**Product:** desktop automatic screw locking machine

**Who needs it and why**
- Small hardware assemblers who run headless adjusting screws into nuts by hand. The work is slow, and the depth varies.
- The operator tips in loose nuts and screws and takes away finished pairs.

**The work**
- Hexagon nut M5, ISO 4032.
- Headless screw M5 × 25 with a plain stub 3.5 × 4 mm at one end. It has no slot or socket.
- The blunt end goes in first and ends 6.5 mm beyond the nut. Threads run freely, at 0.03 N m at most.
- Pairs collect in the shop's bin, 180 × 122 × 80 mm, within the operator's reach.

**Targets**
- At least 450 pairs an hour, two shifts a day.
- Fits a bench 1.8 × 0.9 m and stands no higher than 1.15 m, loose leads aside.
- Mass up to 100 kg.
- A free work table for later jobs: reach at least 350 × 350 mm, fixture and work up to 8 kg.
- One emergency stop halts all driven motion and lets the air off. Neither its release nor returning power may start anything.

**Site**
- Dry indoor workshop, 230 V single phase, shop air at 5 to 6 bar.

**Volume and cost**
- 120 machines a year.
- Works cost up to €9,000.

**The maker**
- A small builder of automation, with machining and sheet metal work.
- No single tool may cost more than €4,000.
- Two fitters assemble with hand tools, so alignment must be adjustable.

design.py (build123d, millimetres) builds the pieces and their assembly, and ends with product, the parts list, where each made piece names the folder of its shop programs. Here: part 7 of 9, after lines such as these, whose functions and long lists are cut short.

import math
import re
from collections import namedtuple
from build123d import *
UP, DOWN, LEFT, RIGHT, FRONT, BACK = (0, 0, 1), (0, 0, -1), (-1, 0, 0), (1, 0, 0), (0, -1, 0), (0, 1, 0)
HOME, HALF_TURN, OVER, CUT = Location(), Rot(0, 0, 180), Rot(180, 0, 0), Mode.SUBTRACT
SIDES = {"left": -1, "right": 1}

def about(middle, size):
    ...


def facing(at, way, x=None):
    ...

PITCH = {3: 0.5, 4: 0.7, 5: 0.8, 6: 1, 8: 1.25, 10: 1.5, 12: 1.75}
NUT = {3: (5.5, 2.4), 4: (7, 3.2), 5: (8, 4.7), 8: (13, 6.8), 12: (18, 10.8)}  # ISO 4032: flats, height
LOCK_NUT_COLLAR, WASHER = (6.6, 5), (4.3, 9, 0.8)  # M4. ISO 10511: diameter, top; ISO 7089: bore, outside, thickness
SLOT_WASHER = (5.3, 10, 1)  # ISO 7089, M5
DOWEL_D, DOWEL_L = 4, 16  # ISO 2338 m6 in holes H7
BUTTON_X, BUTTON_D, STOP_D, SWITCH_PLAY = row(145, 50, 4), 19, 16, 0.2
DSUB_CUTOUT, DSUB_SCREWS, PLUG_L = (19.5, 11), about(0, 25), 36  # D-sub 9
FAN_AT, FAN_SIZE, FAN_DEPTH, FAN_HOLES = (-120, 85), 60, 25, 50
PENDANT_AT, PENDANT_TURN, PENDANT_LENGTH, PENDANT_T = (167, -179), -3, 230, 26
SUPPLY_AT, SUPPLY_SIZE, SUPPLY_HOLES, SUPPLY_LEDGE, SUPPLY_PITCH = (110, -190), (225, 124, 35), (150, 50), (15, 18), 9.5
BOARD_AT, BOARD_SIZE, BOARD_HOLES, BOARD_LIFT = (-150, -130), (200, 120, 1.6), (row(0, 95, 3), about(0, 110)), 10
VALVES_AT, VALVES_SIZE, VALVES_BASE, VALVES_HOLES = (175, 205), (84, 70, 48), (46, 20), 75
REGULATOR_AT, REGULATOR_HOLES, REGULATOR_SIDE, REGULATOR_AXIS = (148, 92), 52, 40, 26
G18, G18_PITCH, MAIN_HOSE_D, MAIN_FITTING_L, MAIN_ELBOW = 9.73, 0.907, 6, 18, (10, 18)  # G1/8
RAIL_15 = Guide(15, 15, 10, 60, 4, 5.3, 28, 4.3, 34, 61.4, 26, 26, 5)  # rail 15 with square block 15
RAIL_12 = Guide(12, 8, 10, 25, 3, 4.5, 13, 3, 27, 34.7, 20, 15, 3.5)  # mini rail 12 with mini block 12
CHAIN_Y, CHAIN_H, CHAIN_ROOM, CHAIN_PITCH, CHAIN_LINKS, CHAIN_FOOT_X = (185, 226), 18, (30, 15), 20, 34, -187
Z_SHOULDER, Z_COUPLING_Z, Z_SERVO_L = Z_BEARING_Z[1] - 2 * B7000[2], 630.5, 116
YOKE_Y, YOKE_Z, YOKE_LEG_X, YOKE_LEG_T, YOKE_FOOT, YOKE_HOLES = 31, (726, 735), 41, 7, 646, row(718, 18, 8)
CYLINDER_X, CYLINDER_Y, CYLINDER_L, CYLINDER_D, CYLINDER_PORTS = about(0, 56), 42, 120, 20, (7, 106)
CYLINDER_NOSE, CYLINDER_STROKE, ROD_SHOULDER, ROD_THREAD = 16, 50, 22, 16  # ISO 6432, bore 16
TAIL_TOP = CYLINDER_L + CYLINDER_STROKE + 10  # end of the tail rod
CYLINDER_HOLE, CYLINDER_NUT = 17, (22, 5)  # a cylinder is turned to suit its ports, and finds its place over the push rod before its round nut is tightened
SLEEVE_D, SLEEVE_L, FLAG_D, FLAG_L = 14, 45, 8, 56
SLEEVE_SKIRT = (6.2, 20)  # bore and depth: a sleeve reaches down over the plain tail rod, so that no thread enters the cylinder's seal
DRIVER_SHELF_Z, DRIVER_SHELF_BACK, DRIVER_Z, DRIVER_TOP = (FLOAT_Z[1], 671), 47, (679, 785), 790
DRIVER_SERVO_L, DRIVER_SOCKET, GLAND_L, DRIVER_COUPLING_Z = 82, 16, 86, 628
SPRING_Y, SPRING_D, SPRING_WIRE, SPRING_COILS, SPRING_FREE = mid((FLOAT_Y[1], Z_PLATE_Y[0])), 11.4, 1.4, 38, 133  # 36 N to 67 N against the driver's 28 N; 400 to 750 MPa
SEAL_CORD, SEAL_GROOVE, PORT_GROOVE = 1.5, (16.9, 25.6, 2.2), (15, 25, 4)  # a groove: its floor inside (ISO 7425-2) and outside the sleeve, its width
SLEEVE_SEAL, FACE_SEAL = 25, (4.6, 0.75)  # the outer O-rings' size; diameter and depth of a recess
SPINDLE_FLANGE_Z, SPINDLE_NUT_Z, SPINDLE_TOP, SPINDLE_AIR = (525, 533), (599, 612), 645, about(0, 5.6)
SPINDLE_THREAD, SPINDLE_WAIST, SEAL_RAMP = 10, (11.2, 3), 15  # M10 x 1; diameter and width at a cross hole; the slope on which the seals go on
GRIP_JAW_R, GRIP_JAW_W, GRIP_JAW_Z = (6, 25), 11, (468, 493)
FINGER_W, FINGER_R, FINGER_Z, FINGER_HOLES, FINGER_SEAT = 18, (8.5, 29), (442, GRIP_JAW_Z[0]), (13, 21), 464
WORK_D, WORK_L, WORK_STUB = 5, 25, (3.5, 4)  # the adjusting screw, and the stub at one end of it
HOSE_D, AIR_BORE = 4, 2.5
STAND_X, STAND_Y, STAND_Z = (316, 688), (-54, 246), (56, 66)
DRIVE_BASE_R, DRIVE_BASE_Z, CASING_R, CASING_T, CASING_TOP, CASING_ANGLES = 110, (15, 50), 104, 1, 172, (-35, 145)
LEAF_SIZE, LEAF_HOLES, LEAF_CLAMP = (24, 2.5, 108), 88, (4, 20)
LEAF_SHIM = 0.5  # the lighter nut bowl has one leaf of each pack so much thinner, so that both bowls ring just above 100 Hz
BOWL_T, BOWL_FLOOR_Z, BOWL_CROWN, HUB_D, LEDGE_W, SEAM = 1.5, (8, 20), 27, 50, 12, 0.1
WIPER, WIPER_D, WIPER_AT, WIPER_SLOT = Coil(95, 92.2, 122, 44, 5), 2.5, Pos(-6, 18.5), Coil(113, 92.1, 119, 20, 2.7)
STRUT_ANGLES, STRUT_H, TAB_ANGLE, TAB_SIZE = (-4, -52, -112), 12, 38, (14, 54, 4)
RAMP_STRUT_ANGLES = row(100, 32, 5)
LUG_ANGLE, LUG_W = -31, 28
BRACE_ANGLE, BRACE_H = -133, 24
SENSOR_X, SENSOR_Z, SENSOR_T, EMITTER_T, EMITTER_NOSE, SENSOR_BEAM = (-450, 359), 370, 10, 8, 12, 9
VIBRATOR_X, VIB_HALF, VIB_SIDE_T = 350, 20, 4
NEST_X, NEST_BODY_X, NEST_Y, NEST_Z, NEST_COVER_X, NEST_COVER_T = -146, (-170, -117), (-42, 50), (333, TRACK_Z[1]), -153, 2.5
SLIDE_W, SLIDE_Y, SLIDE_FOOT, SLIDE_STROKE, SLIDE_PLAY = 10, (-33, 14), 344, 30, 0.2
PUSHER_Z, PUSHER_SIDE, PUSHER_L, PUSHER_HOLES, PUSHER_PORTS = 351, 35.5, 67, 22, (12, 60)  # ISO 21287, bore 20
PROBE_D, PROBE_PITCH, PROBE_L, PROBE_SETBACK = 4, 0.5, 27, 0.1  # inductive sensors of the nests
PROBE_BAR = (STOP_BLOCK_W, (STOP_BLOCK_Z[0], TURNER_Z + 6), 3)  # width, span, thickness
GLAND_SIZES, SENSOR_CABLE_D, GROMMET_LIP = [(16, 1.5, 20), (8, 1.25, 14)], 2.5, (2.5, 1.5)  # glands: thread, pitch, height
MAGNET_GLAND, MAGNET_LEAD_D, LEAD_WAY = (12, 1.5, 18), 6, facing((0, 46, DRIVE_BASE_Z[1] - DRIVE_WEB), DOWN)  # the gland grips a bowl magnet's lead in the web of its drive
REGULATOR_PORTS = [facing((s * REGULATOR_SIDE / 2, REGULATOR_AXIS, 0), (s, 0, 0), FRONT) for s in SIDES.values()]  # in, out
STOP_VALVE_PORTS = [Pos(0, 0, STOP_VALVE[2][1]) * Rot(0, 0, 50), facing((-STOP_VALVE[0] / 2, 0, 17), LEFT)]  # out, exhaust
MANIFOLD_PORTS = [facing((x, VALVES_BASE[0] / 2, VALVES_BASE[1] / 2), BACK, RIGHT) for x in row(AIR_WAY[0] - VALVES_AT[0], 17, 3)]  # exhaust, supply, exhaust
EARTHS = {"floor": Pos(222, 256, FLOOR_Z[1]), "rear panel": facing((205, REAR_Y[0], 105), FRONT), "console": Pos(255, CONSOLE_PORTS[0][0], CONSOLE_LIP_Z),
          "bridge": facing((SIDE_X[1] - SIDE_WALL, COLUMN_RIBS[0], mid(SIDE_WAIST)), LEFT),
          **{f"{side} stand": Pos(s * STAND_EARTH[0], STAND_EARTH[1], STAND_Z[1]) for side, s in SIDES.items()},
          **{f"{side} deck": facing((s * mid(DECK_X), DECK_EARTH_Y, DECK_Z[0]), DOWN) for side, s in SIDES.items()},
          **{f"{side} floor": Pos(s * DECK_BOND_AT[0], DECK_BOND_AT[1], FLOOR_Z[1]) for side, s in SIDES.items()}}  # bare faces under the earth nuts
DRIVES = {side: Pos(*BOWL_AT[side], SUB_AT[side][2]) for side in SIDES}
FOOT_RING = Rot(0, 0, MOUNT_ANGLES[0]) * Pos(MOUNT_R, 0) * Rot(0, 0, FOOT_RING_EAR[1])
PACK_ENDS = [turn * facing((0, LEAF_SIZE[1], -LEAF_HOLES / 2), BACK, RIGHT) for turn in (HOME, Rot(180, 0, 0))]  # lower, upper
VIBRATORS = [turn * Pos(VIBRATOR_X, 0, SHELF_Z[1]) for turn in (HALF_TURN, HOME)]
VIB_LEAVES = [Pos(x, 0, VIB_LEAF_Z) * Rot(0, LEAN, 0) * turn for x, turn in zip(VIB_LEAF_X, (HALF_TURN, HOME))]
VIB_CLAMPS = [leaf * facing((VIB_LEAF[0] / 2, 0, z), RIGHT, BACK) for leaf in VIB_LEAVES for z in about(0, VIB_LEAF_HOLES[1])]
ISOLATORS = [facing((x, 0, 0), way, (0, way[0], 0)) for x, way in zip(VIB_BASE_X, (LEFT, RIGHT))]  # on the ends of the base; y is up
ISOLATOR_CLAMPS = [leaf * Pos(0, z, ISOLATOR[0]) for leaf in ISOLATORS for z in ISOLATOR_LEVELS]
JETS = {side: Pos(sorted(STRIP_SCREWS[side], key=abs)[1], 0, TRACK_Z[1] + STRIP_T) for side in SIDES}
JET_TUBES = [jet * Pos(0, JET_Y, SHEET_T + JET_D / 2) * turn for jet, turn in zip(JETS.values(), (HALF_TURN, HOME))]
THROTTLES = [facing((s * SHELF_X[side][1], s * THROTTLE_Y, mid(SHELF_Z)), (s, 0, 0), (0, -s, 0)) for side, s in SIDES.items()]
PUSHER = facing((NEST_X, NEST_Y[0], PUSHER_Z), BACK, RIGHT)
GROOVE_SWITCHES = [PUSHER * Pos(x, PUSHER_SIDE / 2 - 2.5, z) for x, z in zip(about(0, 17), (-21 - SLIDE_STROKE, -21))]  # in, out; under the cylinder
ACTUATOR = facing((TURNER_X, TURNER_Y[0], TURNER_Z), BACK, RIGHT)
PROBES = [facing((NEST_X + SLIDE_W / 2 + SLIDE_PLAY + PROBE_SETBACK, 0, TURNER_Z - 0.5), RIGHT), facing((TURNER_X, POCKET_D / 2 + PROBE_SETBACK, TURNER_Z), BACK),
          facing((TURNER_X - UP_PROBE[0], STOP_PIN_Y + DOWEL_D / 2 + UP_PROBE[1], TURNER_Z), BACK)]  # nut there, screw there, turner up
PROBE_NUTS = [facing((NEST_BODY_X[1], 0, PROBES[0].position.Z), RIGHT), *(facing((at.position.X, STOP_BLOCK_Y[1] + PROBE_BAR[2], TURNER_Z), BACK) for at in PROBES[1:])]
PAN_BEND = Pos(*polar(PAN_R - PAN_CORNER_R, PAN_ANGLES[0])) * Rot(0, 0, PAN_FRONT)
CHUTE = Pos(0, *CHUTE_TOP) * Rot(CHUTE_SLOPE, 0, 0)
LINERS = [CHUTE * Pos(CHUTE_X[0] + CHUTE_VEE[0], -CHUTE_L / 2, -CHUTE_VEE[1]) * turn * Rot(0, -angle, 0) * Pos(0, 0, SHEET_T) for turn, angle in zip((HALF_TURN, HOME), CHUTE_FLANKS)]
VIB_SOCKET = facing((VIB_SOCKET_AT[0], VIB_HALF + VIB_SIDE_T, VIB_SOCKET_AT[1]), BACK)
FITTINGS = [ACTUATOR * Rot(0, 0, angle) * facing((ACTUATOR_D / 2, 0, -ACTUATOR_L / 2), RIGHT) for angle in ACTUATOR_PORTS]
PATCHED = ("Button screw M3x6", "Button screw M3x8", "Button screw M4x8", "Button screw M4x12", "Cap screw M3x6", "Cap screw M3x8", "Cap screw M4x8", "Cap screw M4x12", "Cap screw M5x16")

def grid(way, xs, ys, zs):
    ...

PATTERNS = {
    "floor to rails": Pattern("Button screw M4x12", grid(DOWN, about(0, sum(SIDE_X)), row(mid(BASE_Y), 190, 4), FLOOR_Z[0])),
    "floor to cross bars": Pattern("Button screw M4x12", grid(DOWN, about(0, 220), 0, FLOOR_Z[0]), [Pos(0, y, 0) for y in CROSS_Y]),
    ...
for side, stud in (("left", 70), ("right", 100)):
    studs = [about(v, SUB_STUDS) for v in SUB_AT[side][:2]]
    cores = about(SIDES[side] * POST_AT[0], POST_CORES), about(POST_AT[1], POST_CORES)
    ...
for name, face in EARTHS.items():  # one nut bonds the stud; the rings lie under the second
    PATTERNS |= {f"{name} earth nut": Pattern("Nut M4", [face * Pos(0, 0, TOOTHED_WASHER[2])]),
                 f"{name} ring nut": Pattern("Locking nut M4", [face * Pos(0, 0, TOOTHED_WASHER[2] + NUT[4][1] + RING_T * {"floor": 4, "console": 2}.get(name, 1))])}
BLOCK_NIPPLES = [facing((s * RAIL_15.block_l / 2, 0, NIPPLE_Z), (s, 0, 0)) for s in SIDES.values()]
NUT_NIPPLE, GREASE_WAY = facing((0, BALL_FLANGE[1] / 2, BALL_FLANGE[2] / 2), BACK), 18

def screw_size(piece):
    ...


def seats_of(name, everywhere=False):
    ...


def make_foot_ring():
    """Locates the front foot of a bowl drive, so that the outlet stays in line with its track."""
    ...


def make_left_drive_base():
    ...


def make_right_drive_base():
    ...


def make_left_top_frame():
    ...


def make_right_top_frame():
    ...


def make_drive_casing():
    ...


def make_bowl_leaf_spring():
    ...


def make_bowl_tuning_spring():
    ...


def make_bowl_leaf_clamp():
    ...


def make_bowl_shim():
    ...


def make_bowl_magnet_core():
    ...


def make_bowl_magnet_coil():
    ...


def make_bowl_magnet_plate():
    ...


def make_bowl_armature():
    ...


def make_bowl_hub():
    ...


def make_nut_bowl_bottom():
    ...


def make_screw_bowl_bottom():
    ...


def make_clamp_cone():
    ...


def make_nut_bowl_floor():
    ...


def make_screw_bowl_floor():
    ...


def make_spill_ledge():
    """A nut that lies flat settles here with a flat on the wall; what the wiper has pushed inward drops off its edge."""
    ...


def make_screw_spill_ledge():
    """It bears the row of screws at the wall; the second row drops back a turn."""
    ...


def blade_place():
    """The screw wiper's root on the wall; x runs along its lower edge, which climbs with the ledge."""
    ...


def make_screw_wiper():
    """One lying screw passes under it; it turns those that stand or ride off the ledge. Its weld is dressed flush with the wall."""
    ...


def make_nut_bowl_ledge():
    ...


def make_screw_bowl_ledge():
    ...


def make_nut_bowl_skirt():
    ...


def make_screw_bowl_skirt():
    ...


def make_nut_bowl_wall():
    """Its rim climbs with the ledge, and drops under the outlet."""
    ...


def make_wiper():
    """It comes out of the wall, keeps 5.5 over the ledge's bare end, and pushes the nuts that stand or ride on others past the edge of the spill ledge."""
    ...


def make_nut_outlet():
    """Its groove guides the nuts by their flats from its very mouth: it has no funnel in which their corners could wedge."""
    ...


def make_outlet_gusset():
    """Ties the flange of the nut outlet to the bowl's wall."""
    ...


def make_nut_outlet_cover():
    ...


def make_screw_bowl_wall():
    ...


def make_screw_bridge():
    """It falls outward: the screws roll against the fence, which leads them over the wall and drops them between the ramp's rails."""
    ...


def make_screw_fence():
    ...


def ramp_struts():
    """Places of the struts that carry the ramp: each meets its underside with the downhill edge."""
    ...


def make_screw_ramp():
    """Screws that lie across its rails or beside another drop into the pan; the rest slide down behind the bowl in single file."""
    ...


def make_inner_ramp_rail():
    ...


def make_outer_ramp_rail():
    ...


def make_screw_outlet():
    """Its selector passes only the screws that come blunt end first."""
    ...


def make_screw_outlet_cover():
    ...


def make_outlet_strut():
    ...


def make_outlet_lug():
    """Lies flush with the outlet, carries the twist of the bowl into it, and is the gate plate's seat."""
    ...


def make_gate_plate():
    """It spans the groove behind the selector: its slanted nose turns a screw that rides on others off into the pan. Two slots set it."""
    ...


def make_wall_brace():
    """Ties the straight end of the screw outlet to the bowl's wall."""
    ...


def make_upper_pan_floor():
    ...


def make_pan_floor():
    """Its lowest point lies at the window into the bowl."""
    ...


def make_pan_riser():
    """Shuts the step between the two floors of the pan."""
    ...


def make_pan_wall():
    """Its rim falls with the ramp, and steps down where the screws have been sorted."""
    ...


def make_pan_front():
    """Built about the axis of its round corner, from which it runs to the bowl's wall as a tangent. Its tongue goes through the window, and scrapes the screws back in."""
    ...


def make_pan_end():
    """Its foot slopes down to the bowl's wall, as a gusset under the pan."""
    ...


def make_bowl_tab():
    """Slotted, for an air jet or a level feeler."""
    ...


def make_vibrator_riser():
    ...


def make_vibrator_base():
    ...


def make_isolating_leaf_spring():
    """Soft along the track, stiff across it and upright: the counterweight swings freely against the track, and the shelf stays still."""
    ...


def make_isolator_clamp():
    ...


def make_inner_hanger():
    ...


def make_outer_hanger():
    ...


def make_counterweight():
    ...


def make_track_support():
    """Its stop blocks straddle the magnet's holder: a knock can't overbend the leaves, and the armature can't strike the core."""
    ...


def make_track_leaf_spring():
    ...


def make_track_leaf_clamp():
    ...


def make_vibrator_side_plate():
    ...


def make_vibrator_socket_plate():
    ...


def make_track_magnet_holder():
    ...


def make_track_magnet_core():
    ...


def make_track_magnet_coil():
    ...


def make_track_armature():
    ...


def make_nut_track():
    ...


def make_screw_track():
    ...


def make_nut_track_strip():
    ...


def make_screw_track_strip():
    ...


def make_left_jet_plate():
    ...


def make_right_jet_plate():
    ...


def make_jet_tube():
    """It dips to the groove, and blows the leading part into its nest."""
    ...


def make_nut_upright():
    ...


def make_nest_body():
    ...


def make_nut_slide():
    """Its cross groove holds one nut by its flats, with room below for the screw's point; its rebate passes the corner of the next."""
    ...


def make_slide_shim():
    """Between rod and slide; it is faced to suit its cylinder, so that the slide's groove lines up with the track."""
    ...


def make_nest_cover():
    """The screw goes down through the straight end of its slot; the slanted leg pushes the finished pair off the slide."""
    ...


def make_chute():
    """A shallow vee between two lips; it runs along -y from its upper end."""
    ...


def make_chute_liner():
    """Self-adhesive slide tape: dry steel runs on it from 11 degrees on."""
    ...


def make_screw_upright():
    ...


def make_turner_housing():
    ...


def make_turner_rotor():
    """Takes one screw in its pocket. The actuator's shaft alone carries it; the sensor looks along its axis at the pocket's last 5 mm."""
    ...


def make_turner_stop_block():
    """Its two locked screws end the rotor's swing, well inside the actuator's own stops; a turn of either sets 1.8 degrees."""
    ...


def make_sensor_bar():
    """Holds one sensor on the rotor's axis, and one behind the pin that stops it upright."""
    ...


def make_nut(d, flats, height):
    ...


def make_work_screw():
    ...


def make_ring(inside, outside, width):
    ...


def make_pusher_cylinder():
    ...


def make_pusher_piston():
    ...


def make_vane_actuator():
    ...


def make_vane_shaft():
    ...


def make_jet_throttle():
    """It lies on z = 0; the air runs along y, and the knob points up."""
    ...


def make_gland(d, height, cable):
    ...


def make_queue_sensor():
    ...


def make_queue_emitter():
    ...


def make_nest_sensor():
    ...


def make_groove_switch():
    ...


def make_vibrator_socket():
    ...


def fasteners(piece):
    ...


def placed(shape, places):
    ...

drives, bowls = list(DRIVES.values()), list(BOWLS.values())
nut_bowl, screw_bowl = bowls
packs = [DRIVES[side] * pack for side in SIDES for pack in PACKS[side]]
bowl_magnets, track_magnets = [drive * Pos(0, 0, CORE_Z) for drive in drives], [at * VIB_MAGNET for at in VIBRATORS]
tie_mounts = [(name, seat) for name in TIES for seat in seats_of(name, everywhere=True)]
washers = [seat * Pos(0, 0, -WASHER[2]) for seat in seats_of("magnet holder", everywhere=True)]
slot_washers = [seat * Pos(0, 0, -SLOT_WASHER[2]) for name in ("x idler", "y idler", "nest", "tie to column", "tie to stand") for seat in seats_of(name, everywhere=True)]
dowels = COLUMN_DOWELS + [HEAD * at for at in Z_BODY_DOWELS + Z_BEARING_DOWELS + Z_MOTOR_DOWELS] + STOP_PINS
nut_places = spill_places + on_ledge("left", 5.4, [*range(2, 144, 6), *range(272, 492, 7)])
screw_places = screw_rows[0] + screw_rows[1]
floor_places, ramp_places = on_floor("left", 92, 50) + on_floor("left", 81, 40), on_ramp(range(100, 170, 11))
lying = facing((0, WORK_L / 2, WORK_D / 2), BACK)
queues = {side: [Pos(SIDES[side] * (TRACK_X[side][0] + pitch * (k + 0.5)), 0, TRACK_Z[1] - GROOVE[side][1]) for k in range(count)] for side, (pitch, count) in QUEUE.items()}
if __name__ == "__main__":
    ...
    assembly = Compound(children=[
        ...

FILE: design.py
        *placed(make_foot_ring(), [drive * FOOT_RING for drive in drives]),  # Foot ring
        drives[0] * make_left_drive_base(),  # Left drive base-1
        drives[1] * make_right_drive_base(),  # Right drive base-1
        drives[0] * make_left_top_frame(),  # Left top frame-1
        drives[1] * make_right_top_frame(),  # Right top frame-1
        *placed(make_drive_casing(), [DRIVES[side] * Rot(0, 0, -s * CASING_ANGLES[0]) for side, s in SIDES.items()]),  # Drive casing
        *placed(make_bowl_leaf_spring(), [pack * Pos(0, -LEAF_SIZE[1], 0) for pack in packs] + packs[3:]),  # Bowl leaf spring
        *placed(make_bowl_tuning_spring(), [pack * Pos(0, LEAF_SHIM, 0) for pack in packs[:3]]),  # Bowl tuning spring
        *placed(make_bowl_shim(), [pack * facing((0, 0, z), BACK, RIGHT) for pack in packs[:3] for z in about(0, LEAF_HOLES)]),  # Bowl shim
        *placed(make_bowl_leaf_clamp(), [pack * end for pack in packs for end in PACK_ENDS]),  # Bowl leaf clamp
        *placed(make_bowl_magnet_plate(), bowl_magnets),  # Bowl magnet plate
        *placed(make_bowl_magnet_core(), bowl_magnets),  # Bowl magnet core
        *placed(make_bowl_magnet_coil(), bowl_magnets),  # Bowl magnet coil
        *placed(make_bowl_armature(), drives),  # Bowl armature
        *placed(make_gland(*MAGNET_GLAND[::2], MAGNET_LEAD_D), [drive * LEAD_WAY for drive in drives]),  # Magnet gland

        *placed(make_bowl_hub(), bowls),  # Bowl hub
        nut_bowl * make_nut_bowl_bottom(),  # Nut bowl bottom-1
        screw_bowl * make_screw_bowl_bottom(),  # Screw bowl bottom-1
        *placed(make_clamp_cone(), [bowl * Pos(0, 0, BOWL_FLOOR_Z[1]) for bowl in bowls]),  # Clamp cone
        nut_bowl * make_nut_bowl_floor(),  # Nut bowl floor-1
        nut_bowl * make_nut_bowl_wall(),  # Nut bowl wall-1
        nut_bowl * make_nut_bowl_ledge(),  # Nut bowl ledge-1
        nut_bowl * make_spill_ledge(),  # Spill ledge-1
        nut_bowl * make_nut_bowl_skirt(),  # Nut bowl skirt-1
        nut_bowl * WIPER_AT * make_wiper(),  # Wiper-1
        nut_bowl * make_nut_outlet(),  # Nut outlet-1
        nut_bowl * make_outlet_gusset(),  # Outlet gusset-1
        nut_bowl * make_nut_outlet_cover(),  # Nut outlet cover-1
        screw_bowl * make_screw_bowl_floor(),  # Screw bowl floor-1
        screw_bowl * make_screw_bowl_wall(),  # Screw bowl wall-1
        screw_bowl * make_screw_bowl_ledge(),  # Screw bowl ledge-1
        screw_bowl * make_screw_spill_ledge(),  # Screw spill ledge-1
        screw_bowl * blade_place() * make_screw_wiper(),  # Screw wiper-1
        screw_bowl * make_screw_bowl_skirt(),  # Screw bowl skirt-1
        screw_bowl * make_screw_bridge(),  # Screw bridge-1
        screw_bowl * make_screw_fence(),  # Screw fence-1
        screw_bowl * make_screw_ramp(),  # Screw ramp-1
        screw_bowl * make_inner_ramp_rail(),  # Inner ramp rail-1
        screw_bowl * make_outer_ramp_rail(),  # Outer ramp rail-1
        screw_bowl * make_screw_outlet(),  # Screw outlet-1
        screw_bowl * make_screw_outlet_cover(),  # Screw outlet cover-1
        *placed(make_outlet_strut(), [screw_bowl * Rot(0, 0, angle) for angle in STRUT_ANGLES]),  # Outlet strut
        *placed(make_outlet_strut(), [screw_bowl * at for at in ramp_struts()]),  # Ramp strut
        screw_bowl * make_outlet_lug(),  # Outlet lug-1

        screw_bowl * Rot(0, 0, LUG_ANGLE) * make_gate_plate(),  # Gate plate-1
        screw_bowl * Rot(0, 0, BRACE_ANGLE) * make_wall_brace(),  # Wall brace-1
        screw_bowl * make_pan_floor(),  # Pan floor-1
        screw_bowl * make_pan_riser(),  # Pan riser-1
        screw_bowl * make_upper_pan_floor(),  # Upper pan floor-1
        screw_bowl * make_pan_wall(),  # Pan wall-1
        screw_bowl * PAN_BEND * make_pan_front(),  # Pan front-1
        screw_bowl * make_pan_end(),  # Pan end-1
        screw_bowl * Rot(0, 0, TAB_ANGLE) * make_bowl_tab(),  # Bowl tab-1
        *placed(make_nut(WORK_D, *NUT[WORK_D]), [nut_bowl * at for at in nut_places + floor_places] + queues["left"]),  # Work nut
        *placed(make_work_screw(), [screw_bowl * at * (HOME, HALF_TURN)[k % 2] * lying for k, at in enumerate(screw_places + ramp_places)] + [at * Rot(0, 0, -90) * lying for at in queues["right"]]),  # Work screw

        *placed(make_vibrator_riser(), VIBRATORS),  # Vibrator riser
        *placed(make_vibrator_base(), VIBRATORS),  # Vibrator base
        *placed(make_isolating_leaf_spring(), [at * leaf for at in VIBRATORS for leaf in ISOLATORS]),  # Isolating leaf spring
        *placed(make_isolator_clamp(), [at * clamp for at in VIBRATORS for clamp in ISOLATOR_CLAMPS]),  # Isolator clamp
        *placed(make_inner_hanger(), VIBRATORS),  # Inner hanger
        *placed(make_outer_hanger(), VIBRATORS),  # Outer hanger
        *placed(make_counterweight(), VIBRATORS),  # Counterweight
        *placed(make_vibrator_side_plate(), [at * Pos(0, -2 * VIB_HALF - VIB_SIDE_T) for at in VIBRATORS]),  # Vibrator side plate
        *placed(make_vibrator_socket_plate(), VIBRATORS),  # Vibrator socket plate
        *placed(make_vibrator_socket(), [at * VIB_SOCKET for at in VIBRATORS]),  # Vibrator socket
        *placed(make_track_leaf_spring(), [at * leaf for at in VIBRATORS for leaf in VIB_LEAVES]),  # Track leaf spring
        *placed(make_track_leaf_clamp(), [at * clamp for at in VIBRATORS for clamp in VIB_CLAMPS]),  # Track leaf clamp
        *placed(make_track_magnet_holder(), VIBRATORS),  # Track magnet holder
        *placed(make_ring(*WASHER), washers),  # Washer
        *placed(make_ring(*SLOT_WASHER), slot_washers),  # Slot washer
        *placed(make_track_magnet_core(), track_magnets),  # Track magnet core
        *placed(make_track_magnet_coil(), track_magnets),  # Track magnet coil
        *placed(make_track_armature(), VIBRATORS),  # Track armature
        *placed(make_track_support(), VIBRATORS),  # Track support
        make_nut_track(),  # Nut track-1
        make_nut_track_strip(),  # Nut track strip-1
        make_screw_track(),  # Screw track-1
        make_screw_track_strip(),  # Screw track strip-1
        JETS["left"] * make_left_jet_plate(),  # Left jet plate-1
        JETS["right"] * make_right_jet_plate(),  # Right jet plate-1
        *placed(make_jet_tube(), JET_TUBES),  # Jet tube
        *placed(make_jet_throttle(), THROTTLES),  # Jet throttle
        *placed(make_queue_sensor(), [Pos(x, 0, SENSOR_Z) for x in SENSOR_X]),  # Queue sensor
        *placed(make_queue_emitter(), [Pos(x, 0, SENSOR_Z) for x in SENSOR_X]),  # Queue emitter

        make_nut_upright(),  # Nut upright-1
        make_nest_body(),  # Nest body-1
        make_nut_slide(),  # Nut slide-1
        facing((NEST_X, SLIDE_Y[0], PUSHER_Z), FRONT) * make_slide_shim(),  # Slide shim-1
        make_nest_cover(),  # Nest cover-1
        PUSHER * make_pusher_cylinder(),  # Slide cylinder-1
        PUSHER * make_pusher_piston(),  # Slide piston-1
        *placed(make_groove_switch(), GROOVE_SWITCHES),  # Slide switch
        make_turner_stop_block(),  # Turner stop block-1
        make_sensor_bar(),  # Sensor bar-1
        *placed(make_nest_sensor(), PROBES),  # Nest sensor
        *placed(make_nut(PROBE_D, 6, 2), PROBE_NUTS),  # Sensor nut
        CHUTE * make_chute(),  # Chute-1
        *placed(make_chute_liner(), LINERS),  # Chute liner
        make_screw_upright(),  # Screw upright-1
        make_turner_housing(),  # Turner housing-1
        make_turner_rotor(),  # Turner rotor-1
        ACTUATOR * make_vane_actuator(),  # Vane actuator-1
        ACTUATOR * make_vane_shaft(),  # Vane shaft-1

        *fasteners("Button screw M3x6"),  # Button screw M3x6, thread lock
        *fasteners("Button screw M3x8"),  # Button screw M3x8, thread lock
        *fasteners("Button screw M3x25"),  # Button screw M3x25
        *fasteners("Button screw M4x8"),  # Button screw M4x8, thread lock
        *fasteners("Button screw M4x12"),  # Button screw M4x12, thread lock
        *fasteners("Cap screw M3x6"),  # Cap screw M3x6, thread lock
        *fasteners("Cap screw M3x8"),  # Cap screw M3x8, thread lock
        *fasteners("Cap screw M3x10"),  # Cap screw M3x10
        *fasteners("Cap screw M3x12"),  # Cap screw M3x12
        *fasteners("Cap screw M3x16"),  # Cap screw M3x16
        *fasteners("Cap screw M3x20"),  # Cap screw M3x20
        *fasteners("Cap screw M3x25"),  # Cap screw M3x25
        *fasteners("Cap screw M3x40"),  # Cap screw M3x40
        *fasteners("Cap screw M4x8"),  # Cap screw M4x8, thread lock
        *fasteners("Cap screw M4x12"),  # Cap screw M4x12, thread lock
        *fasteners("Cap screw M4x16"),  # Cap screw M4x16
        *fasteners("Cap screw M4x20"),  # Cap screw M4x20
        *fasteners("Cap screw M4x25"),  # Cap screw M4x25
        *fasteners("Cap screw M4x40"),  # Cap screw M4x40
        *fasteners("Cap screw M4x70"),  # Cap screw M4x70
        *fasteners("Cap screw M5x16"),  # Cap screw M5x16, thread lock
        *fasteners("Cap screw M5x20"),  # Cap screw M5x20
        *fasteners("Cap screw M5x35"),  # Cap screw M5x35
        *fasteners("Cap screw M5x45"),  # Cap screw M5x45
        *fasteners("Cap screw M6x12"),  # Cap screw M6x12
        *fasteners("Cap screw M6x25"),  # Cap screw M6x25
        *fasteners("Cap screw M6x70"),  # Cap screw M6x70
        *fasteners("Cap screw M10x45"),  # Cap screw M10x45
        *fasteners("Countersunk screw M3x12"),  # Countersunk screw M3x12
        *fasteners("Countersunk screw M8x25"),  # Countersunk screw M8x25
        *fasteners("Earth stud M4x16"),  # Earth stud M4x16
        *fasteners("Earth stud M4x20"),  # Earth stud M4x20
        *fasteners("Earth stud M4x25"),  # Earth stud M4x25
        *fasteners("Hex screw M3x25"),  # Hex screw M3x25
        *fasteners("Locking nut M4"),  # Locking nut M4
        *fasteners("Nut M3"),  # Nut M3
        *fasteners("Nut M4"),  # Nut M4
        *fasteners("Nut M5"),  # Nut M5
        *fasteners("Nut M8"),  # Nut M8
        *fasteners("Nut M12"),  # Nut M12
        *fasteners("Set screw M3x10"),  # Set screw M3x10
        *fasteners("Set screw M4x4"),  # Set screw M4x4
        *fasteners("Set screw M4x5"),  # Set screw M4x5
        *fasteners("Stud M4x25"),  # Stud M4x25
        *fasteners("Stud M6x20"),  # Stud M6x20
        *fasteners("Stud M8x70"),  # Stud M8x70
        *fasteners("Stud M8x100"),  # Stud M8x100
    ])

    def copies(piece, count, first=1):
        return [f"{piece}-{first + k}" for k in range(count)]

    def as_bought(piece):
        return f"{piece}, thread lock" if piece in PATCHED else piece

    def screws(*names, unit=None):
        """The copies of these patterns; with unit, only those at that one of its units."""
        found, used = [], {}
        for name, pattern in PATTERNS.items():
            for k in range(len(pattern.units)):
                if name in names and unit in (None, k):
                    found += copies(as_bought(pattern.piece), len(pattern.seats), used.get(pattern.piece, 0) + 1)
                used[pattern.piece] = used.get(pattern.piece, 0) + len(pattern.seats)
        return found

    def mounts_of(*names):
        return [f"Tie mount-{k + 1}" for k, (name, _) in enumerate(tie_mounts) if name in names]

    def point(place):
        return [round(v, 3) for v in place.position]

    def axis(place):
        return [round(v, 6) for v in Plane(place).z_dir]

    def put(items, way=None, travel=60):
        return {"put": [items] if isinstance(items, str) else list(items), **({"from": list(way), "travel": travel} if way else {})}

    def each_from(items, places, travel):
        """Steps that bring each copy in against the z of its place."""
        ways = {}
        for item, place in zip(items, places):
            ways.setdefault(tuple(axis(place)), []).append(item)
        return [put(group, way, travel) for way, group in ways.items()]

    def fit(*names, unit=None, travel=0):
        steps = []
        for name in names:
            pattern = PATTERNS[name]
            places = [at * seat for k, at in enumerate(pattern.units) if unit in (None, k) for seat in pattern.seats]
            steps += each_from(screws(name, unit=unit), places, travel or (100 if pattern.piece.startswith("Nut") else screw_size(pattern.piece)[1] + pattern.sink + 2))
        return steps

    def fit_under(name, blocks, shift):
        """Screws that a guide's blocks cover: the blocks are run aside for them."""
        return [{**step, "aside": {block: list(shift) for block in blocks}} for step in fit(name)]

    def fit_ties(*names):
        return [step for name in names for step in (*each_from(mounts_of(name), seats_of(name), 10), *fit(name, travel=20))]

    def fit_earth(name):
        washer, way = f"Toothed washer-{list(EARTHS).index(name) + 1}", axis(EARTHS[name])
        how = {"path": [[0, 0, 16], [0, 70, 0], [-30, 0, 0], [0, 0, 150]]} if name == "console" else {"from": way, "travel": 16}
        return [*fit(f"{name} earth"), *({"put": items, **how} for items in ([washer], screws(f"{name} earth nut"), screws(f"{name} ring nut")))]

    def drive_dowels(first, count):
        return each_from(copies("Dowel", count, first), dowels[first - 1:], DOWEL_L + 4)

    def group(name, *steps):
        return {"group": name, "steps": list(steps)}

    def threads(d, span, seats=(HOME,), male=False, pitch=None):
        return [{"male": male, "d": d, "pitch": pitch or PITCH[d], "from": point(seat * Pos(0, 0, span[0])), "to": point(seat * Pos(0, 0, span[1]))} for seat in seats]

    def made(material, finish, *names, **more):
        return {name: {"folder": name.lower().replace(" ", "_"), "material": material, "finish": finish, **more} for name in names}

    def bought(name, material, finish, grams, tappings=None, **more):
        return {"bought": name, "material": material, "finish": finish, "grams": grams, **({"threads": tappings} if tappings else {}), **more}

    def guide_pieces(piece, name, guide, rail_grams, block_grams):
        holes = threads(guide.screw, (0, -guide.deep), grid(UP, about(0, guide.along), about(0, guide.across), guide.top))
        holes += threads(4, (0, -5), BLOCK_NIPPLES) if guide == RAIL_15 else []
        return {piece: bought(name, "bearing steel", "ground steel", rail_grams), f"{piece} block": bought(name, "bearing steel", "ground steel", block_grams, holes)}

    STANDARDS = {"Cap": "ISO4762", "Button": "ISO7380", "Earth": "ISO7380", "Countersunk": "ISO10642", "Hex": "ISO4017", "Set": "ISO4026", "Nut": "ISO4032", "Locking": "ISO10511", "Stud": "ROD"}
    GREY, BEIGE, BLUE, ANODISED = "#c9cccd paint", "#b8b9ad paint", "#1f55d0 paint", "anodised aluminium"
    LINED = "#1f55d0 plastic"  # polyurethane, sprayed 1 thick
    STEPPER = "stepper motor NEMA 23, 56 long, shaft 8 with flat, 2.8 A, 1.2 N m"
    Z_SERVO, DRIVER_SERVO = "servo motor 40 flange, 24 V, 100 W, 3000 rpm, encoder, brake 0.32 N m", "servo motor 40 flange, 24 V, 100 W, 3000 rpm, encoder"
    BALL_SCREW, THRUST = "ball screw and nut 12 x 10, thread 204 long", "angular contact bearing 7000, 10 x 26 x 8"
    FLOAT_CYLINDER, SLIDE_CYLINDER = "round air cylinder 16 x 50, through rod, magnetic piston, 104 N at 6 bar", "compact air cylinder 20 x 30, inside thread M6, with two reed switches 24 V in its grooves"
    VANE, GRIPPER = "pneumatic vane actuator size 10, 180 degrees, 0.12 N m", "three-jaw air gripper, double-acting cylinder of bore 32, stroke 4 a jaw, with centring recess and hoseless air ports in its foot"
    ROCKER, DISPLAY, TEACH = "lit rocker switch 31 x 25, 16 A, 230 V", "program selector with three-digit display, 24 V, snap-in", "teach pendant, 5 inch screen, 45 keys, RS232"
    LEVELLER, CHAIN = "levelling foot M12 x 28, base 56, rubber pad", f"drag chain 15 x 30 inside, shut on the outside, R 38, pitch 20, {CHAIN_LINKS} links, ends with strain relief"
    FEEDER_CONTROL = "vibratory feeder controller, two channels, 80 to 130 Hz, 230 V 1.5 A, with fuse 2 A and a run input of 24 V"
    BOWL_MAGNET, TRACK_MAGNET = (f"AC solenoid actuator for vibratory feeders, {size}, with foot, armature and an earth lead on its core, 230 V 50 Hz" for size in ("EI 66, 90 VA", "EI 36, 25 VA"))

    pieces = {
        **made("aluminium 6063-T6", GREY, "Left side rail", "Right side rail", "Console", "Left column", "Right column", "Beam"),
        **made("aluminium 6063-T6", ANODISED, "Z body", "Post"),
        **made("aluminium 6063-T6", "#238a28 paint", "Driver housing"),
        **made("aluminium 5052-H32", GREY, "Deck", "Rear panel", "Beam cover", "Left beam cap", "Right beam cap", "Beam hatch", "Y cover", "Y end plate"),
        **made("aluminium 5052-H32", ANODISED, "Floor plate", "Z cover", "Chain bracket", "Home sensor bracket", "Y gutter"),
        **made("aluminium 5052-H32", ANODISED, "Sensor bar", threads=threads(PROBE_D, (-PROBE_BAR[2], 0), PROBE_NUTS[1:], pitch=PROBE_PITCH)),
        **made("stainless steel 304", "stainless steel", "Home vane", "Z vane", "Bowl shim"),
        **made("steel DC01", BEIGE, "Drive casing"),
        **made("aluminium 6061-T6", GREY, "Left cheek", "Right cheek", "Left end block", "Right end block"),
        **made("aluminium 6061-T6", "black paint", "Driver foot", "Driver lid"),
        **made("aluminium 6061-T6", ANODISED, "Cross bar", "Y bed", "Y motor bracket", "Y belt clamp", "Belt clamp plate", "Saddle", "Table riser", "Table", "Y end block",
               "X carriage", "X belt clamp", "Z foot plate", "Z top plate", "Z bearing block", "Z bearing retainer", "Z motor plate", "Z carriage", "Z plate", "Float plate",
               "Cylinder yoke", "Union cap", "Left stand plate", "Right stand plate", "Left sub plate", "Right sub plate", "Left shelf", "Right shelf",
               "Vibrator riser", "Inner hanger", "Outer hanger", "Track support", "Nut upright", "Screw upright", "Turner housing", "Turner stop block"),
        **made("aluminium 6061-T6", ANODISED, "Driver shelf", threads=threads(5, DRIVER_SHELF_Z, [*grid(UP, CYLINDER_X, CYLINDER_Y, 0), Pos(0, SPRING_Y)])),
        **made("aluminium 6061-T6", "#77705a anodised aluminium", "Union body"),
        **made("steel C45", "blackened steel", "Idler pin", "Z spacer", "Slide shim"),
        **made("stainless steel 303", "stainless steel", "Clamp cone", "Nest body"),
        **made("stainless steel 420", "stainless steel", "Spindle", threads=threads(SPINDLE_THREAD, SPINDLE_NUT_Z, male=True, pitch=1)),
        **made("stainless steel 303", "stainless steel", "Spindle nut", threads=threads(SPINDLE_THREAD, SPINDLE_NUT_Z, pitch=1) + threads(4, (4, -5), seats_of("spindle lock"))),
        **made("stainless steel 303", "stainless steel", "Push rod", threads=threads(5, (0, -10), male=True) + threads(6, (0, -ROD_THREAD), [Pos(0, 0, YOKE_Z[1] - ROD_SHOULDER - DRIVER_SHELF_Z[1])])),
        **made("stainless steel 303", "stainless steel", "Stop sleeve", threads=threads(6, (SLEEVE_SKIRT[1], SLEEVE_L))),
        **made("stainless steel 303", "stainless steel", "Flag rod", threads=threads(6, (0, -10), male=True)),
        **made("stainless steel 303", "stainless steel", "Spring rod", threads=threads(5, (0, -10), male=True)),
        **made("aluminium 7075-T6", ANODISED, "Finger"),
        **made("tool steel O1", "ground steel", "Finger tip"),
        **made("tool steel O1", "ground steel", "Nut slide", threads=threads(6, (0, -11.5), grid(FRONT, NEST_X, SLIDE_Y[0], PUSHER_Z))),
        **made("phosphor bronze", "bronze", "Turner rotor"),
        **made("brass C360", "brass", "Union sleeve", "Spring seat"),
        **made("aluminium A356", "aluminium", "Left top frame", "Right top frame"),
        **made("cast iron", "#33333c paint", "Left drive base", "Right drive base"),
        **made("spring steel", "blackened steel", "Bowl leaf spring", "Bowl tuning spring", "Track leaf spring", "Isolating leaf spring", "Balance spring"),
        **made("mild steel S235", "blackened steel", "Bowl leaf clamp", "Track leaf clamp", "Vibrator base", "Counterweight"),
        **made("mild steel S235", "#aaa490 paint", "Vibrator side plate", "Vibrator socket plate"),
        **made("mild steel S235", "zinc steel", "Foot ring", "Isolator clamp", "Stand tie"),
        **made("stainless steel 304", BEIGE, "Nut bowl wall", "Screw bowl wall", "Pan wall", "Pan front", inside=LINED),
        **made("stainless steel 304", BEIGE, "Pan end", "Outlet strut", "Wall brace"),
        **made("stainless steel 304", BLUE, "Ramp strut", folder="outlet_strut"),
        **made("stainless steel 304", BLUE, "Bowl tab"),
        **made("stainless steel 304", LINED, "Nut bowl floor", "Nut bowl ledge", "Nut bowl skirt", "Screw bowl floor", "Screw bowl ledge", "Screw bowl skirt", "Screw fence", "Pan floor", "Pan riser", "Upper pan floor"),
        **made("stainless steel 304", "stainless steel", "Bowl hub", "Nut bowl bottom", "Screw bowl bottom", "Outlet lug", "Gate plate", "Spill ledge", "Screw spill ledge", "Wiper", "Screw wiper", "Nut outlet", "Outlet gusset", "Nut outlet cover", "Screw bridge", "Screw ramp", "Inner ramp rail", "Outer ramp rail",
               "Screw outlet", "Screw outlet cover", "Nut track", "Nut track strip", "Screw track", "Screw track strip", "Left jet plate", "Right jet plate", "Jet tube", "Nest cover", "Chute"),
        **made("UHMW-PE", "clear", "Chute liner"),
        **made("FR4", "green plastic", "Controller board"),

        **guide_pieces("Long rail", "profile rail 15 with two square blocks, 540 long", RAIL_15, 780, 180),
        **guide_pieces("Z rail", "profile rail miniature 12 with two blocks, 190 long", RAIL_12, 124, 34),
        **guide_pieces("Float rail", "profile rail miniature 12 with two blocks, 115 long", RAIL_12, 75, 34),
        "Stepper motor": bought(STEPPER, "steel", "black paint", 690),
        "Stepper shaft": bought(STEPPER, "steel", "bright steel", 20),
        "Z motor": bought(Z_SERVO, "aluminium", "black paint", 680),
        "Z motor shaft": bought(Z_SERVO, "steel", "bright steel", 22),
        "Driver motor": bought(DRIVER_SERVO, "aluminium", "black paint", 480),
        "Driver motor shaft": bought(DRIVER_SERVO, "steel", "bright steel", 22),
        "Bowl magnet core": bought(BOWL_MAGNET, "laminated steel", "dark grey paint", 500),
        "Bowl magnet coil": bought(BOWL_MAGNET, "copper wire", "copper", 260),
        "Bowl magnet plate": bought(BOWL_MAGNET, "steel", "blackened steel", 225),
        "Bowl armature": bought(BOWL_MAGNET, "laminated steel", "dark grey paint", 165),
        "Track magnet core": bought(TRACK_MAGNET, "laminated steel", "dark grey paint", 70),
        "Track magnet coil": bought(TRACK_MAGNET, "copper wire", "copper", 35),
        "Track magnet holder": bought(TRACK_MAGNET, "steel", "blackened steel", 85, threads(4, (-VIB_SIDE_T - WASHER[2], -13), seats_of("magnet holder"))),
        "Track armature": bought(TRACK_MAGNET, "laminated steel", "dark grey paint", 55, threads(4, (-11.5, -21), seats_of("track armature"))),
        "Drive pulley": bought("flanged timing pulley HTD 5M, 16 teeth, 15 mm belt, bore 8, one set screw M4", "aluminium", "aluminium", 22, threads(4, (0, -5), seats_of("pulleys"))),
        "Idler pulley": bought("idler pulley HTD 5M, 16 teeth, 15 mm belt, for two bearings 688", "aluminium", "aluminium", 13),
        "Timing belt": bought("timing belt HTD 5M, 15 wide, endless, 1080 long, steel cords", "rubber", "black rubber", 65, flexible=True),
        "Circlip": bought("circlip DIN 471 for shaft 8", "spring steel", "blackened steel", 0.2, flexible=True),
        "Ball screw": bought(BALL_SCREW, "bearing steel", "bright steel", 200, threads(10, (Z_SHOULDER + 20, Z_SHOULDER + 36), male=True, pitch=1)),
        "Ball nut": bought(BALL_SCREW, "bearing steel", "grey steel", 137, threads(4, (0, -5), [NUT_NIPPLE])),
        "Grease nipple": bought("grease nipple M4", "brass", "brass", 1, threads(4, (0, -4), male=True)),
        "Dowel": {"bought": f"ISO2338 {DOWEL_D}x{DOWEL_L}"},
        "Washer": {"bought": "ISO7089 M4", "finish": "zinc steel"},
        "Slot washer": {"bought": "ISO7089 M5", "finish": "zinc steel"},
        "Lock nut": {"bought": "ISO4035 M10x1"},
        **{f"{name} bearing {ring}": {"bought": f"BEARING {size}"} for name, size in (("Idler", 688), ("Foot", 608), ("Spindle", 6001)) for ring in ("inner", "outer")},
        "Thrust bearing inner": bought(THRUST, "bearing steel", "ground steel", 6),
        "Thrust bearing outer": bought(THRUST, "bearing steel", "ground steel", 13),
        "Z coupling": bought("clamp coupling 25 x 30, bores 8 and 8", "aluminium", "aluminium", 30),
        "Driver coupling": bought("clamp coupling 30 x 40, bores 8 and 8", "aluminium", "aluminium", 60),
        "Rotary seal": bought("rotary shaft seal 12 x 16.9 x 2.2, PTFE ring on a rubber O-ring, runs dry to 2 m/s", "PTFE", "dark grey plastic", 0.4, flexible=True),
        "Sleeve O-ring": {"bought": f"ORING {SLEEVE_SEAL}x{SEAL_CORD}"},
        "Port O-ring": {"bought": f"ORING {AIR_BORE}x1"},
        "Buffer": bought("rubber stop buffer 15 x 15, stud M4", "rubber", "black rubber", 5, threads(4, (0, -6), male=True)),
        "Z buffer": bought("rubber stop buffer 10 x 10, stud M4", "rubber", "black rubber", 2, threads(4, (0, -6), male=True)),
        "Rubber mount": bought("rubber mount 30 x 15, stud and socket M6", "rubber", "black rubber", 28, threads(6, (0, -10), male=True) + threads(6, (15, 8))),
        "Rubber foot": bought("rubber foot 40 x 30 with steel washer", "rubber", "black rubber", 38),
        "Levelling foot": bought(LEVELLER, "steel", "chrome", 150, threads(12, (37, STAND_Z[1] - 1), male=True)),
        "Levelling pad": bought(LEVELLER, "rubber", "#7a3420 rubber", 12),
        "Deck post": bought("hexagon standoff M4 x 53, male", "brass", "nickel", 17, threads(4, (0, -8), male=True)),
        "Standoff": bought("hexagon standoff M3 x 10, tapped through", "brass", "brass", 2, threads(3, (0, BOARD_LIFT))),
        "Chain link": bought(CHAIN, "pa6 glass filled", "#23252b plastic", 6.5),
        **{piece: bought(CHAIN, "pa6 glass filled", "#23252b plastic", 14) for piece in ("Fixed chain end", "Moving chain end")},
        "Float cylinder": bought(FLOAT_CYLINDER, "stainless steel", "stainless steel", 85, threads(CYLINDER_NOSE, (0, -15), male=True, pitch=1.5) + threads(5, (0, -5), grid(RIGHT, CYLINDER_D / 2, 0, CYLINDER_PORTS))),
        "Cylinder nut": bought("slotted round nut M16 x 1.5, 22 x 5", "steel", "zinc steel", 6, threads(CYLINDER_NOSE, (0, CYLINDER_NUT[1]), pitch=1.5)),
        "Float piston": bought(FLOAT_CYLINDER, "stainless steel", "chrome", 52, threads(6, (-ROD_SHOULDER, -ROD_SHOULDER - ROD_THREAD), male=True) + threads(6, (TAIL_TOP - ROD_THREAD, TAIL_TOP), male=True)),
        "Slide cylinder": bought(SLIDE_CYLINDER, "aluminium", ANODISED, 165, threads(5, (0, -5), grid(LEFT, -PUSHER_SIDE / 2, 0, [-z for z in PUSHER_PORTS]))),
        "Slide piston": bought(SLIDE_CYLINDER, "steel", "chrome", 45, threads(6, (6, -6))),
        "Slide switch": bought(SLIDE_CYLINDER, "PA6", "#d8d8d0 plastic", 1.5),
        "Nest sensor": bought("inductive proximity sensor M4 x 0.5, flush, range 1.5 mm, 24 V, NPN, with lead", "stainless steel", "stainless steel", 3, threads(PROBE_D, (0, PROBE_L), male=True, pitch=PROBE_PITCH)),
        "Sensor nut": bought("lock nut M4 x 0.5, 6 across flats", "brass", "nickel", 0.3, threads(PROBE_D, (0, 2), pitch=PROBE_PITCH)),
        "Vane actuator": bought(VANE, "aluminium", ANODISED, 26, threads(5, (0, -5), [ACTUATOR.inverse() * seat for seat in FITTINGS])),
        "Vane shaft": bought(VANE, "steel", "bright steel", 5),
        "Gripper": bought(GRIPPER, "aluminium", ANODISED, 190, threads(4, (-3.8, -14), seats_of("gripper"))),
        "Gripper jaw": bought(GRIPPER, "steel", "grey steel", 20, threads(3, (0, 8), grid(UP, FINGER_HOLES, 0, GRIP_JAW_Z[0]))),
        "Flow control": bought("flow control elbow M5, push-in 4", "PBT", "#1c1d2b plastic", 8, threads(5, (0, -3.5), male=True)),
        "Slide flow control": bought("metal flow control elbow M5, push-in 4", "brass", "nickel", 14, threads(5, (0, -3.5), male=True)),
        "Jet throttle": bought("in-line needle throttle, push-in 4, with mounting hole", "PBT", "#d8d8d0 plastic", 7),
        "Float regulator": bought("in-line air pressure regulator 1 to 8 bar with reverse check, push-in 4, with foot", "PBT", "#1c1d2b plastic", 22),
        "Push-in fitting": bought("push-in fitting M5, tube 4, with meter-out orifice 0.2", "brass", "nickel", 4, threads(5, (0, -3.5), male=True)),
        "Push-in elbow": bought("push-in elbow M5, tube 4", "brass", "nickel", 7, threads(5, (0, -3.5), male=True)),
        "Y fitting": bought("push-in Y fitting, tube 4", "PBT", "#1c1d2b plastic", 4),
        "Tie mount": bought("screw-down cable tie mount 15 x 10", "PA6", "white plastic", 0.8),
        "Vibrator socket": bought("panel socket M12, 4 pins, 250 V 4 A", "brass", "nickel", 8, threads(12, (0, -VIB_SIDE_T), male=True, pitch=1)),
        "Valve manifold": bought("manifold with four 5/2 solenoid valves M5, 24 V 2.5 W each, and two push-in ports on its supply", "aluminium", "aluminium", 420,
                                 threads(4, (0, 10), grid(UP, about(0, VALVES_HOLES), 0, 0)) + threads(G18, (0, -9), MANIFOLD_PORTS, pitch=G18_PITCH)),
        "Filter regulator": bought("filter regulator G1/8 with gauge and bracket, 0.5 to 8.5 bar", "aluminium", "dark grey paint", 210,
                                   threads(4, (0, 6), grid(BACK, about(0, REGULATOR_HOLES), 0, 0)) + threads(G18, (0, -9), REGULATOR_PORTS, pitch=G18_PITCH)),
        "Stop valve": bought("solenoid valve 3/2, normally shut, with soft start, G1/8 with nipple, 24 V 3 W, with lead", "aluminium", "dark grey paint", 150,
                             threads(G18, (0, -6), male=True, pitch=G18_PITCH) + threads(G18, (0, -7), STOP_VALVE_PORTS, pitch=G18_PITCH)),
        **{piece: bought(name, "brass", finish, grams, threads(G18, (0, -6), male=True, pitch=G18_PITCH)) for piece, name, finish, grams in (
            ("Dump valve", "hand slide valve 3/2, G1/8, with coupling nipple", "nickel", 45), ("Main air elbow", "push-in elbow G1/8, tube 6", "nickel", 16),
            ("Main air fitting", "push-in fitting G1/8, tube 6", "nickel", 12), ("Silencer", "sintered silencer G1/8", "bronze", 8))},

        **{piece: bought(f"cable gland M{d} x {pitch}", "PA6", "black plastic", d / 2, threads(d, (0, -8), male=True, pitch=pitch)) for piece, (d, pitch, _) in zip(("Motor gland", "Lead gland", "Magnet gland"), (*GLAND_SIZES, MAGNET_GLAND))},
        "Panel grommet": bought("rubber grommet for a 10 mm hole, 1.5 mm panel", "rubber", "black rubber", 0.6),
        "Floor grommet": bought("rubber grommet for a 30 mm hole, 3 mm panel", "rubber", "black rubber", 2),
        "Beam grommet": bought("rubber grommet for an opening 56 x 32, 4 mm panel", "rubber", "black rubber", 4),
        "Toothed washer": bought("toothed lock washer DIN 6798 for M4", "spring steel", "zinc steel", 0.2),
        "Wiring duct": bought("slotted wiring duct 40 x 40, 510 long", "PVC", "#9a9ea4 plastic", 95),
        "Duct lid": bought("lid for wiring duct 40, 510 long", "PVC", "#9a9ea4 plastic", 55),
        "DIN rail": bought("top-hat rail 35 x 7.5, 185 long", "steel", "zinc steel", 65),
        "Rail end clamp": bought("end clamp for top-hat rail 35", "PA6", "#9a9ea4 plastic", 9),
        "Stop contactor": bought("contactor 3-pole 12 A with auxiliary contact, coil 24 V DC, clips on rail 35", "PA6-GF30 V0", "light grey plastic", 180),
        "Fuse module": bought("fuse module 24 V with 0 V bus, five fuses 5 x 20 (2, 8, 8, 4, 4 A), clips on rail 35", "PA6", "#2f8a4a plastic", 110),
        "Home sensor": bought("slotted photoelectric home switch, gap 5, 24 V, NPN, solder lugs", "PBT", "black plastic", 3),
        "Reed switch": bought("reed switch 24 V for round cylinders, with lead", "PA6", "#d8d8d0 plastic", 3),
        "Switch band": bought("band clip for cylinder 16", "stainless steel", "stainless steel", 1.5, flexible=True),
        "Push button": bought("panel push button 19, momentary, flush, with lead", "stainless steel", "stainless steel", 16, threads(BUTTON_D, (0, -16), male=True, pitch=1)),
        "Start button": bought("panel push button 19, momentary, flush, green ring light 24 V, with lead", "stainless steel", "#2fd08a plastic", 18, threads(BUTTON_D, (0, -16), male=True, pitch=1)),
        "Button nut": bought("panel nut M19 x 1", "brass", "nickel", 3, threads(BUTTON_D, (0, 3), pitch=1)),
        "Emergency stop": bought("emergency stop 16, head 30, twist release, 2 NC, with lead", "PA6", "#c0281e plastic", 22, threads(STOP_D, (0, -14), male=True, pitch=1)),
        "Stop button nut": bought("panel nut M16 x 1", "brass", "nickel", 3, threads(STOP_D, (0, 3), pitch=1)),
        "Power switch": bought(ROCKER, "PA6", "black plastic", 11),
        "Power switch rocker": bought(ROCKER, "PC", "#e8380f plastic", 2),
        "Display": bought(DISPLAY, "ABS", "#2b2630 plastic", 70),
        "Display keys": bought(DISPLAY, "PET", "#a09ca8 plastic", 4),
        "Display window": bought(DISPLAY, "acrylic", "#d8382c plastic", 1),
        "Pendant": bought(TEACH, "ABS", "#2c2f45 plastic", 340, threads(3, (0, -5), grid(FRONT, DSUB_SCREWS, -PENDANT_LENGTH / 2, PENDANT_T / 2))),
        "Pendant screen": bought(TEACH, "acrylic", "#c6c6ee plastic", 5),
        "Pendant keypad": bought(TEACH, "PET", "#b4c0d0 plastic", 10),
        "Pendant socket": bought("D-sub 9 panel socket with jack posts", "steel", "nickel", 8, threads(3, (0, -5), grid(UP, DSUB_SCREWS, 0, 0), male=True) + threads(3, (4, 0.5), grid(UP, DSUB_SCREWS, 0, 0))),
        "Pendant plug": bought("D-sub 9 plug, moulded hood with thumb screws", "PVC", "black plastic", 18, threads(3, (0, -3), grid(UP, DSUB_SCREWS, 0, 0), male=True)),
        "Driver gland": bought("cable gland M16 x 1.5 with spiral tail, cable 8", "PA6", "black plastic", 12, threads(DRIVER_SOCKET, (0, -8), male=True, pitch=1.5)),
        "Mains inlet": bought("IEC inlet C14 with fuse 5 A and filter, snap-in", "PA6", "black plastic", 30),
        "Fan": bought("fan 60 x 25, 24 V 2 W, with threaded inserts", "PBT", "black plastic", 55, threads(4, (0, 8), grid(UP, about(0, FAN_HOLES), about(0, FAN_HOLES), 0))),
        "Power supply": bought("enclosed power supply 230 V to 24 V, 450 W", "aluminium", "aluminium", 850, threads(4, (0, 6), grid(UP, *map(about, (0, 0), SUPPLY_HOLES), 0))),
        "Stepper drive": bought("stepper drive 24 V, 4.2 A", "aluminium", "black paint", 230),
        "Servo drive": bought("servo drive 24 V, 100 W, step and direction", "aluminium", "black paint", 280),
        "Feeder controller": bought(FEEDER_CONTROL, "aluminium", "#9a9ea4 paint", 540),
        "Feeder panel": bought(FEEDER_CONTROL, "PET", "#dcebec plastic", 10),
        "Queue sensor": bought("through-beam photoelectric sensor, receiver, 24 V, NPN", "PC", "#e8625a plastic", 12),
        "Queue emitter": bought("through-beam photoelectric sensor, emitter, 24 V", "aluminium", "aluminium", 6),
        "Work nut": {"bought": f"ISO4032 M{WORK_D}", "finish": "blackened steel", "prop": True},
        "Work screw": bought("headless adjusting screw, 5 x 25, with a stub 3.5 x 4", "steel", "blackened steel", 3.3, prop=True),
        "Bin": bought("stacking bin 180 x 122 x 80", "PP", "#4660d8 plastic", 110),
        **{as_bought(pattern.piece): {"bought": f"{STANDARDS[pattern.piece.split()[0]]} {pattern.piece.split()[-1]}", "finish": "zinc steel"} for pattern in PATTERNS.values()},
    }

    outlet_struts, under_ramp = copies("Outlet strut", len(STRUT_ANGLES)), copies("Ramp strut", len(RAMP_STRUT_ANGLES))
    nut_bowl_parts = ["Bowl hub-1", "Nut bowl bottom-1", "Nut bowl floor-1", "Nut bowl wall-1", "Nut bowl skirt-1", "Nut bowl ledge-1", "Spill ledge-1", "Wiper-1", "Nut outlet-1", "Outlet gusset-1", "Nut outlet cover-1"]
    screw_bowl_parts = ["Bowl hub-2", "Screw bowl bottom-1", "Screw bowl floor-1", "Screw bowl wall-1", "Screw bowl skirt-1", "Screw bowl ledge-1", "Screw spill ledge-1", "Screw wiper-1", "Pan floor-1", "Pan riser-1", "Upper pan floor-1", "Pan front-1", "Pan wall-1", "Pan end-1",
                        *outlet_struts, *under_ramp, "Screw outlet-1", "Outlet lug-1", "Wall brace-1", "Screw ramp-1", "Inner ramp rail-1", "Outer ramp rail-1", "Screw bridge-1", "Screw fence-1", "Bowl tab-1", "Screw outlet cover-1", "Gate plate-1"]
    stock = {"left": copies("Work nut", len(nut_places + floor_places)), "right": copies("Work screw", len(screw_places + ramp_places))}
    queued = {side: copies(piece, len(queues[side]), len(stock[side]) + 1) for side, piece in zip(SIDES, ("Work nut", "Work screw"))}
    bowl_seams = [  # TIG
        ("Bowl hub-1", "Nut bowl floor-1"), ("Bowl hub-2", "Screw bowl floor-1"), *((f"{work} bowl skirt-1", f"{work} bowl {part}-1") for work in ("Nut", "Screw") for part in ("floor", "ledge")),
        *((part, "Nut bowl wall-1") for part in ("Nut bowl floor-1", "Nut bowl ledge-1", "Spill ledge-1", "Wiper-1", "Nut outlet-1", "Outlet gusset-1")), ("Outlet gusset-1", "Nut outlet-1"),
        *((part, "Screw bowl wall-1") for part in ("Screw bowl floor-1", "Screw bowl ledge-1", "Screw spill ledge-1", "Screw wiper-1", "Pan floor-1", "Upper pan floor-1", "Pan end-1", "Screw bridge-1", "Bowl tab-1", "Wall brace-1", "Outlet lug-1", *outlet_struts, *under_ramp)),
        *((part, "Pan floor-1") for part in ("Pan wall-1", "Pan front-1", "Pan riser-1")), *((part, "Upper pan floor-1") for part in ("Pan wall-1", "Pan end-1", "Pan riser-1")),
        *((f"{work} bowl ledge-1", f"{work} bowl floor-1") for work in ("Nut", "Screw")),
        *((part, "Screw outlet-1") for part in ("Screw ramp-1", "Wall brace-1", "Outlet lug-1", *outlet_struts)), *((strut, "Screw ramp-1") for strut in under_ramp),
        *((f"{work} bowl bottom-1", part) for n, work in ((1, "Nut"), (2, "Screw")) for part in (f"Bowl hub-{n}", f"{work} bowl wall-1")),
        ("Pan front-1", "Pan wall-1"), ("Screw fence-1", "Screw bowl wall-1"), ("Screw fence-1", "Screw bridge-1"), ("Screw ramp-1", "Screw fence-1"), ("Inner ramp rail-1", "Screw bridge-1"), ("Inner ramp rail-1", "Screw ramp-1"), ("Outer ramp rail-1", "Screw ramp-1")]

    bodies = {
        "frame": [],  # it takes in the bowl drives' bases, which shake on their rubber mounts, and the vibrators' counterweights, which shake on their upright leaves
        "table": ["Table-1", "Saddle-1", *copies("Table riser", 2), "Y belt clamp-1", "Belt clamp plate-2", *copies("Long rail block", 2, 3), *copies("Grease nipple", 2, 3), "Home vane-2",
                  *screws("saddle", "y clamp", "risers", "table", "y vane")],
        "x carriage": ["X carriage-1", "X belt clamp-1", "Belt clamp plate-1", *copies("Long rail block", 2), "Chain bracket-1", "Moving chain end-1", "Z body-1", "Z foot plate-1", "Z top plate-1", "Z bearing block-1",
                       "Z bearing retainer-1", "Z motor plate-1", "Z cover-1", *copies("Z rail", 2), *copies("Thrust bearing outer", 2), "Foot bearing outer-1", "Z motor-1", *copies("Z buffer", 4), *mounts_of("head ties"),
                       *copies("Grease nipple", 2), *copies("Dowel", 6, 5), "Home vane-1", "Home sensor-3", "Motor gland-1", "Lead gland-1",
                       *screws("x carriage", "x clamp", "x jaw", "z body", "z rails", "z foot", "z bearing block", "z motor plate", "z top", "retainer", "z motor", "z cover", "chain bracket", "head comb", "head ties", "x vane", "z home")],
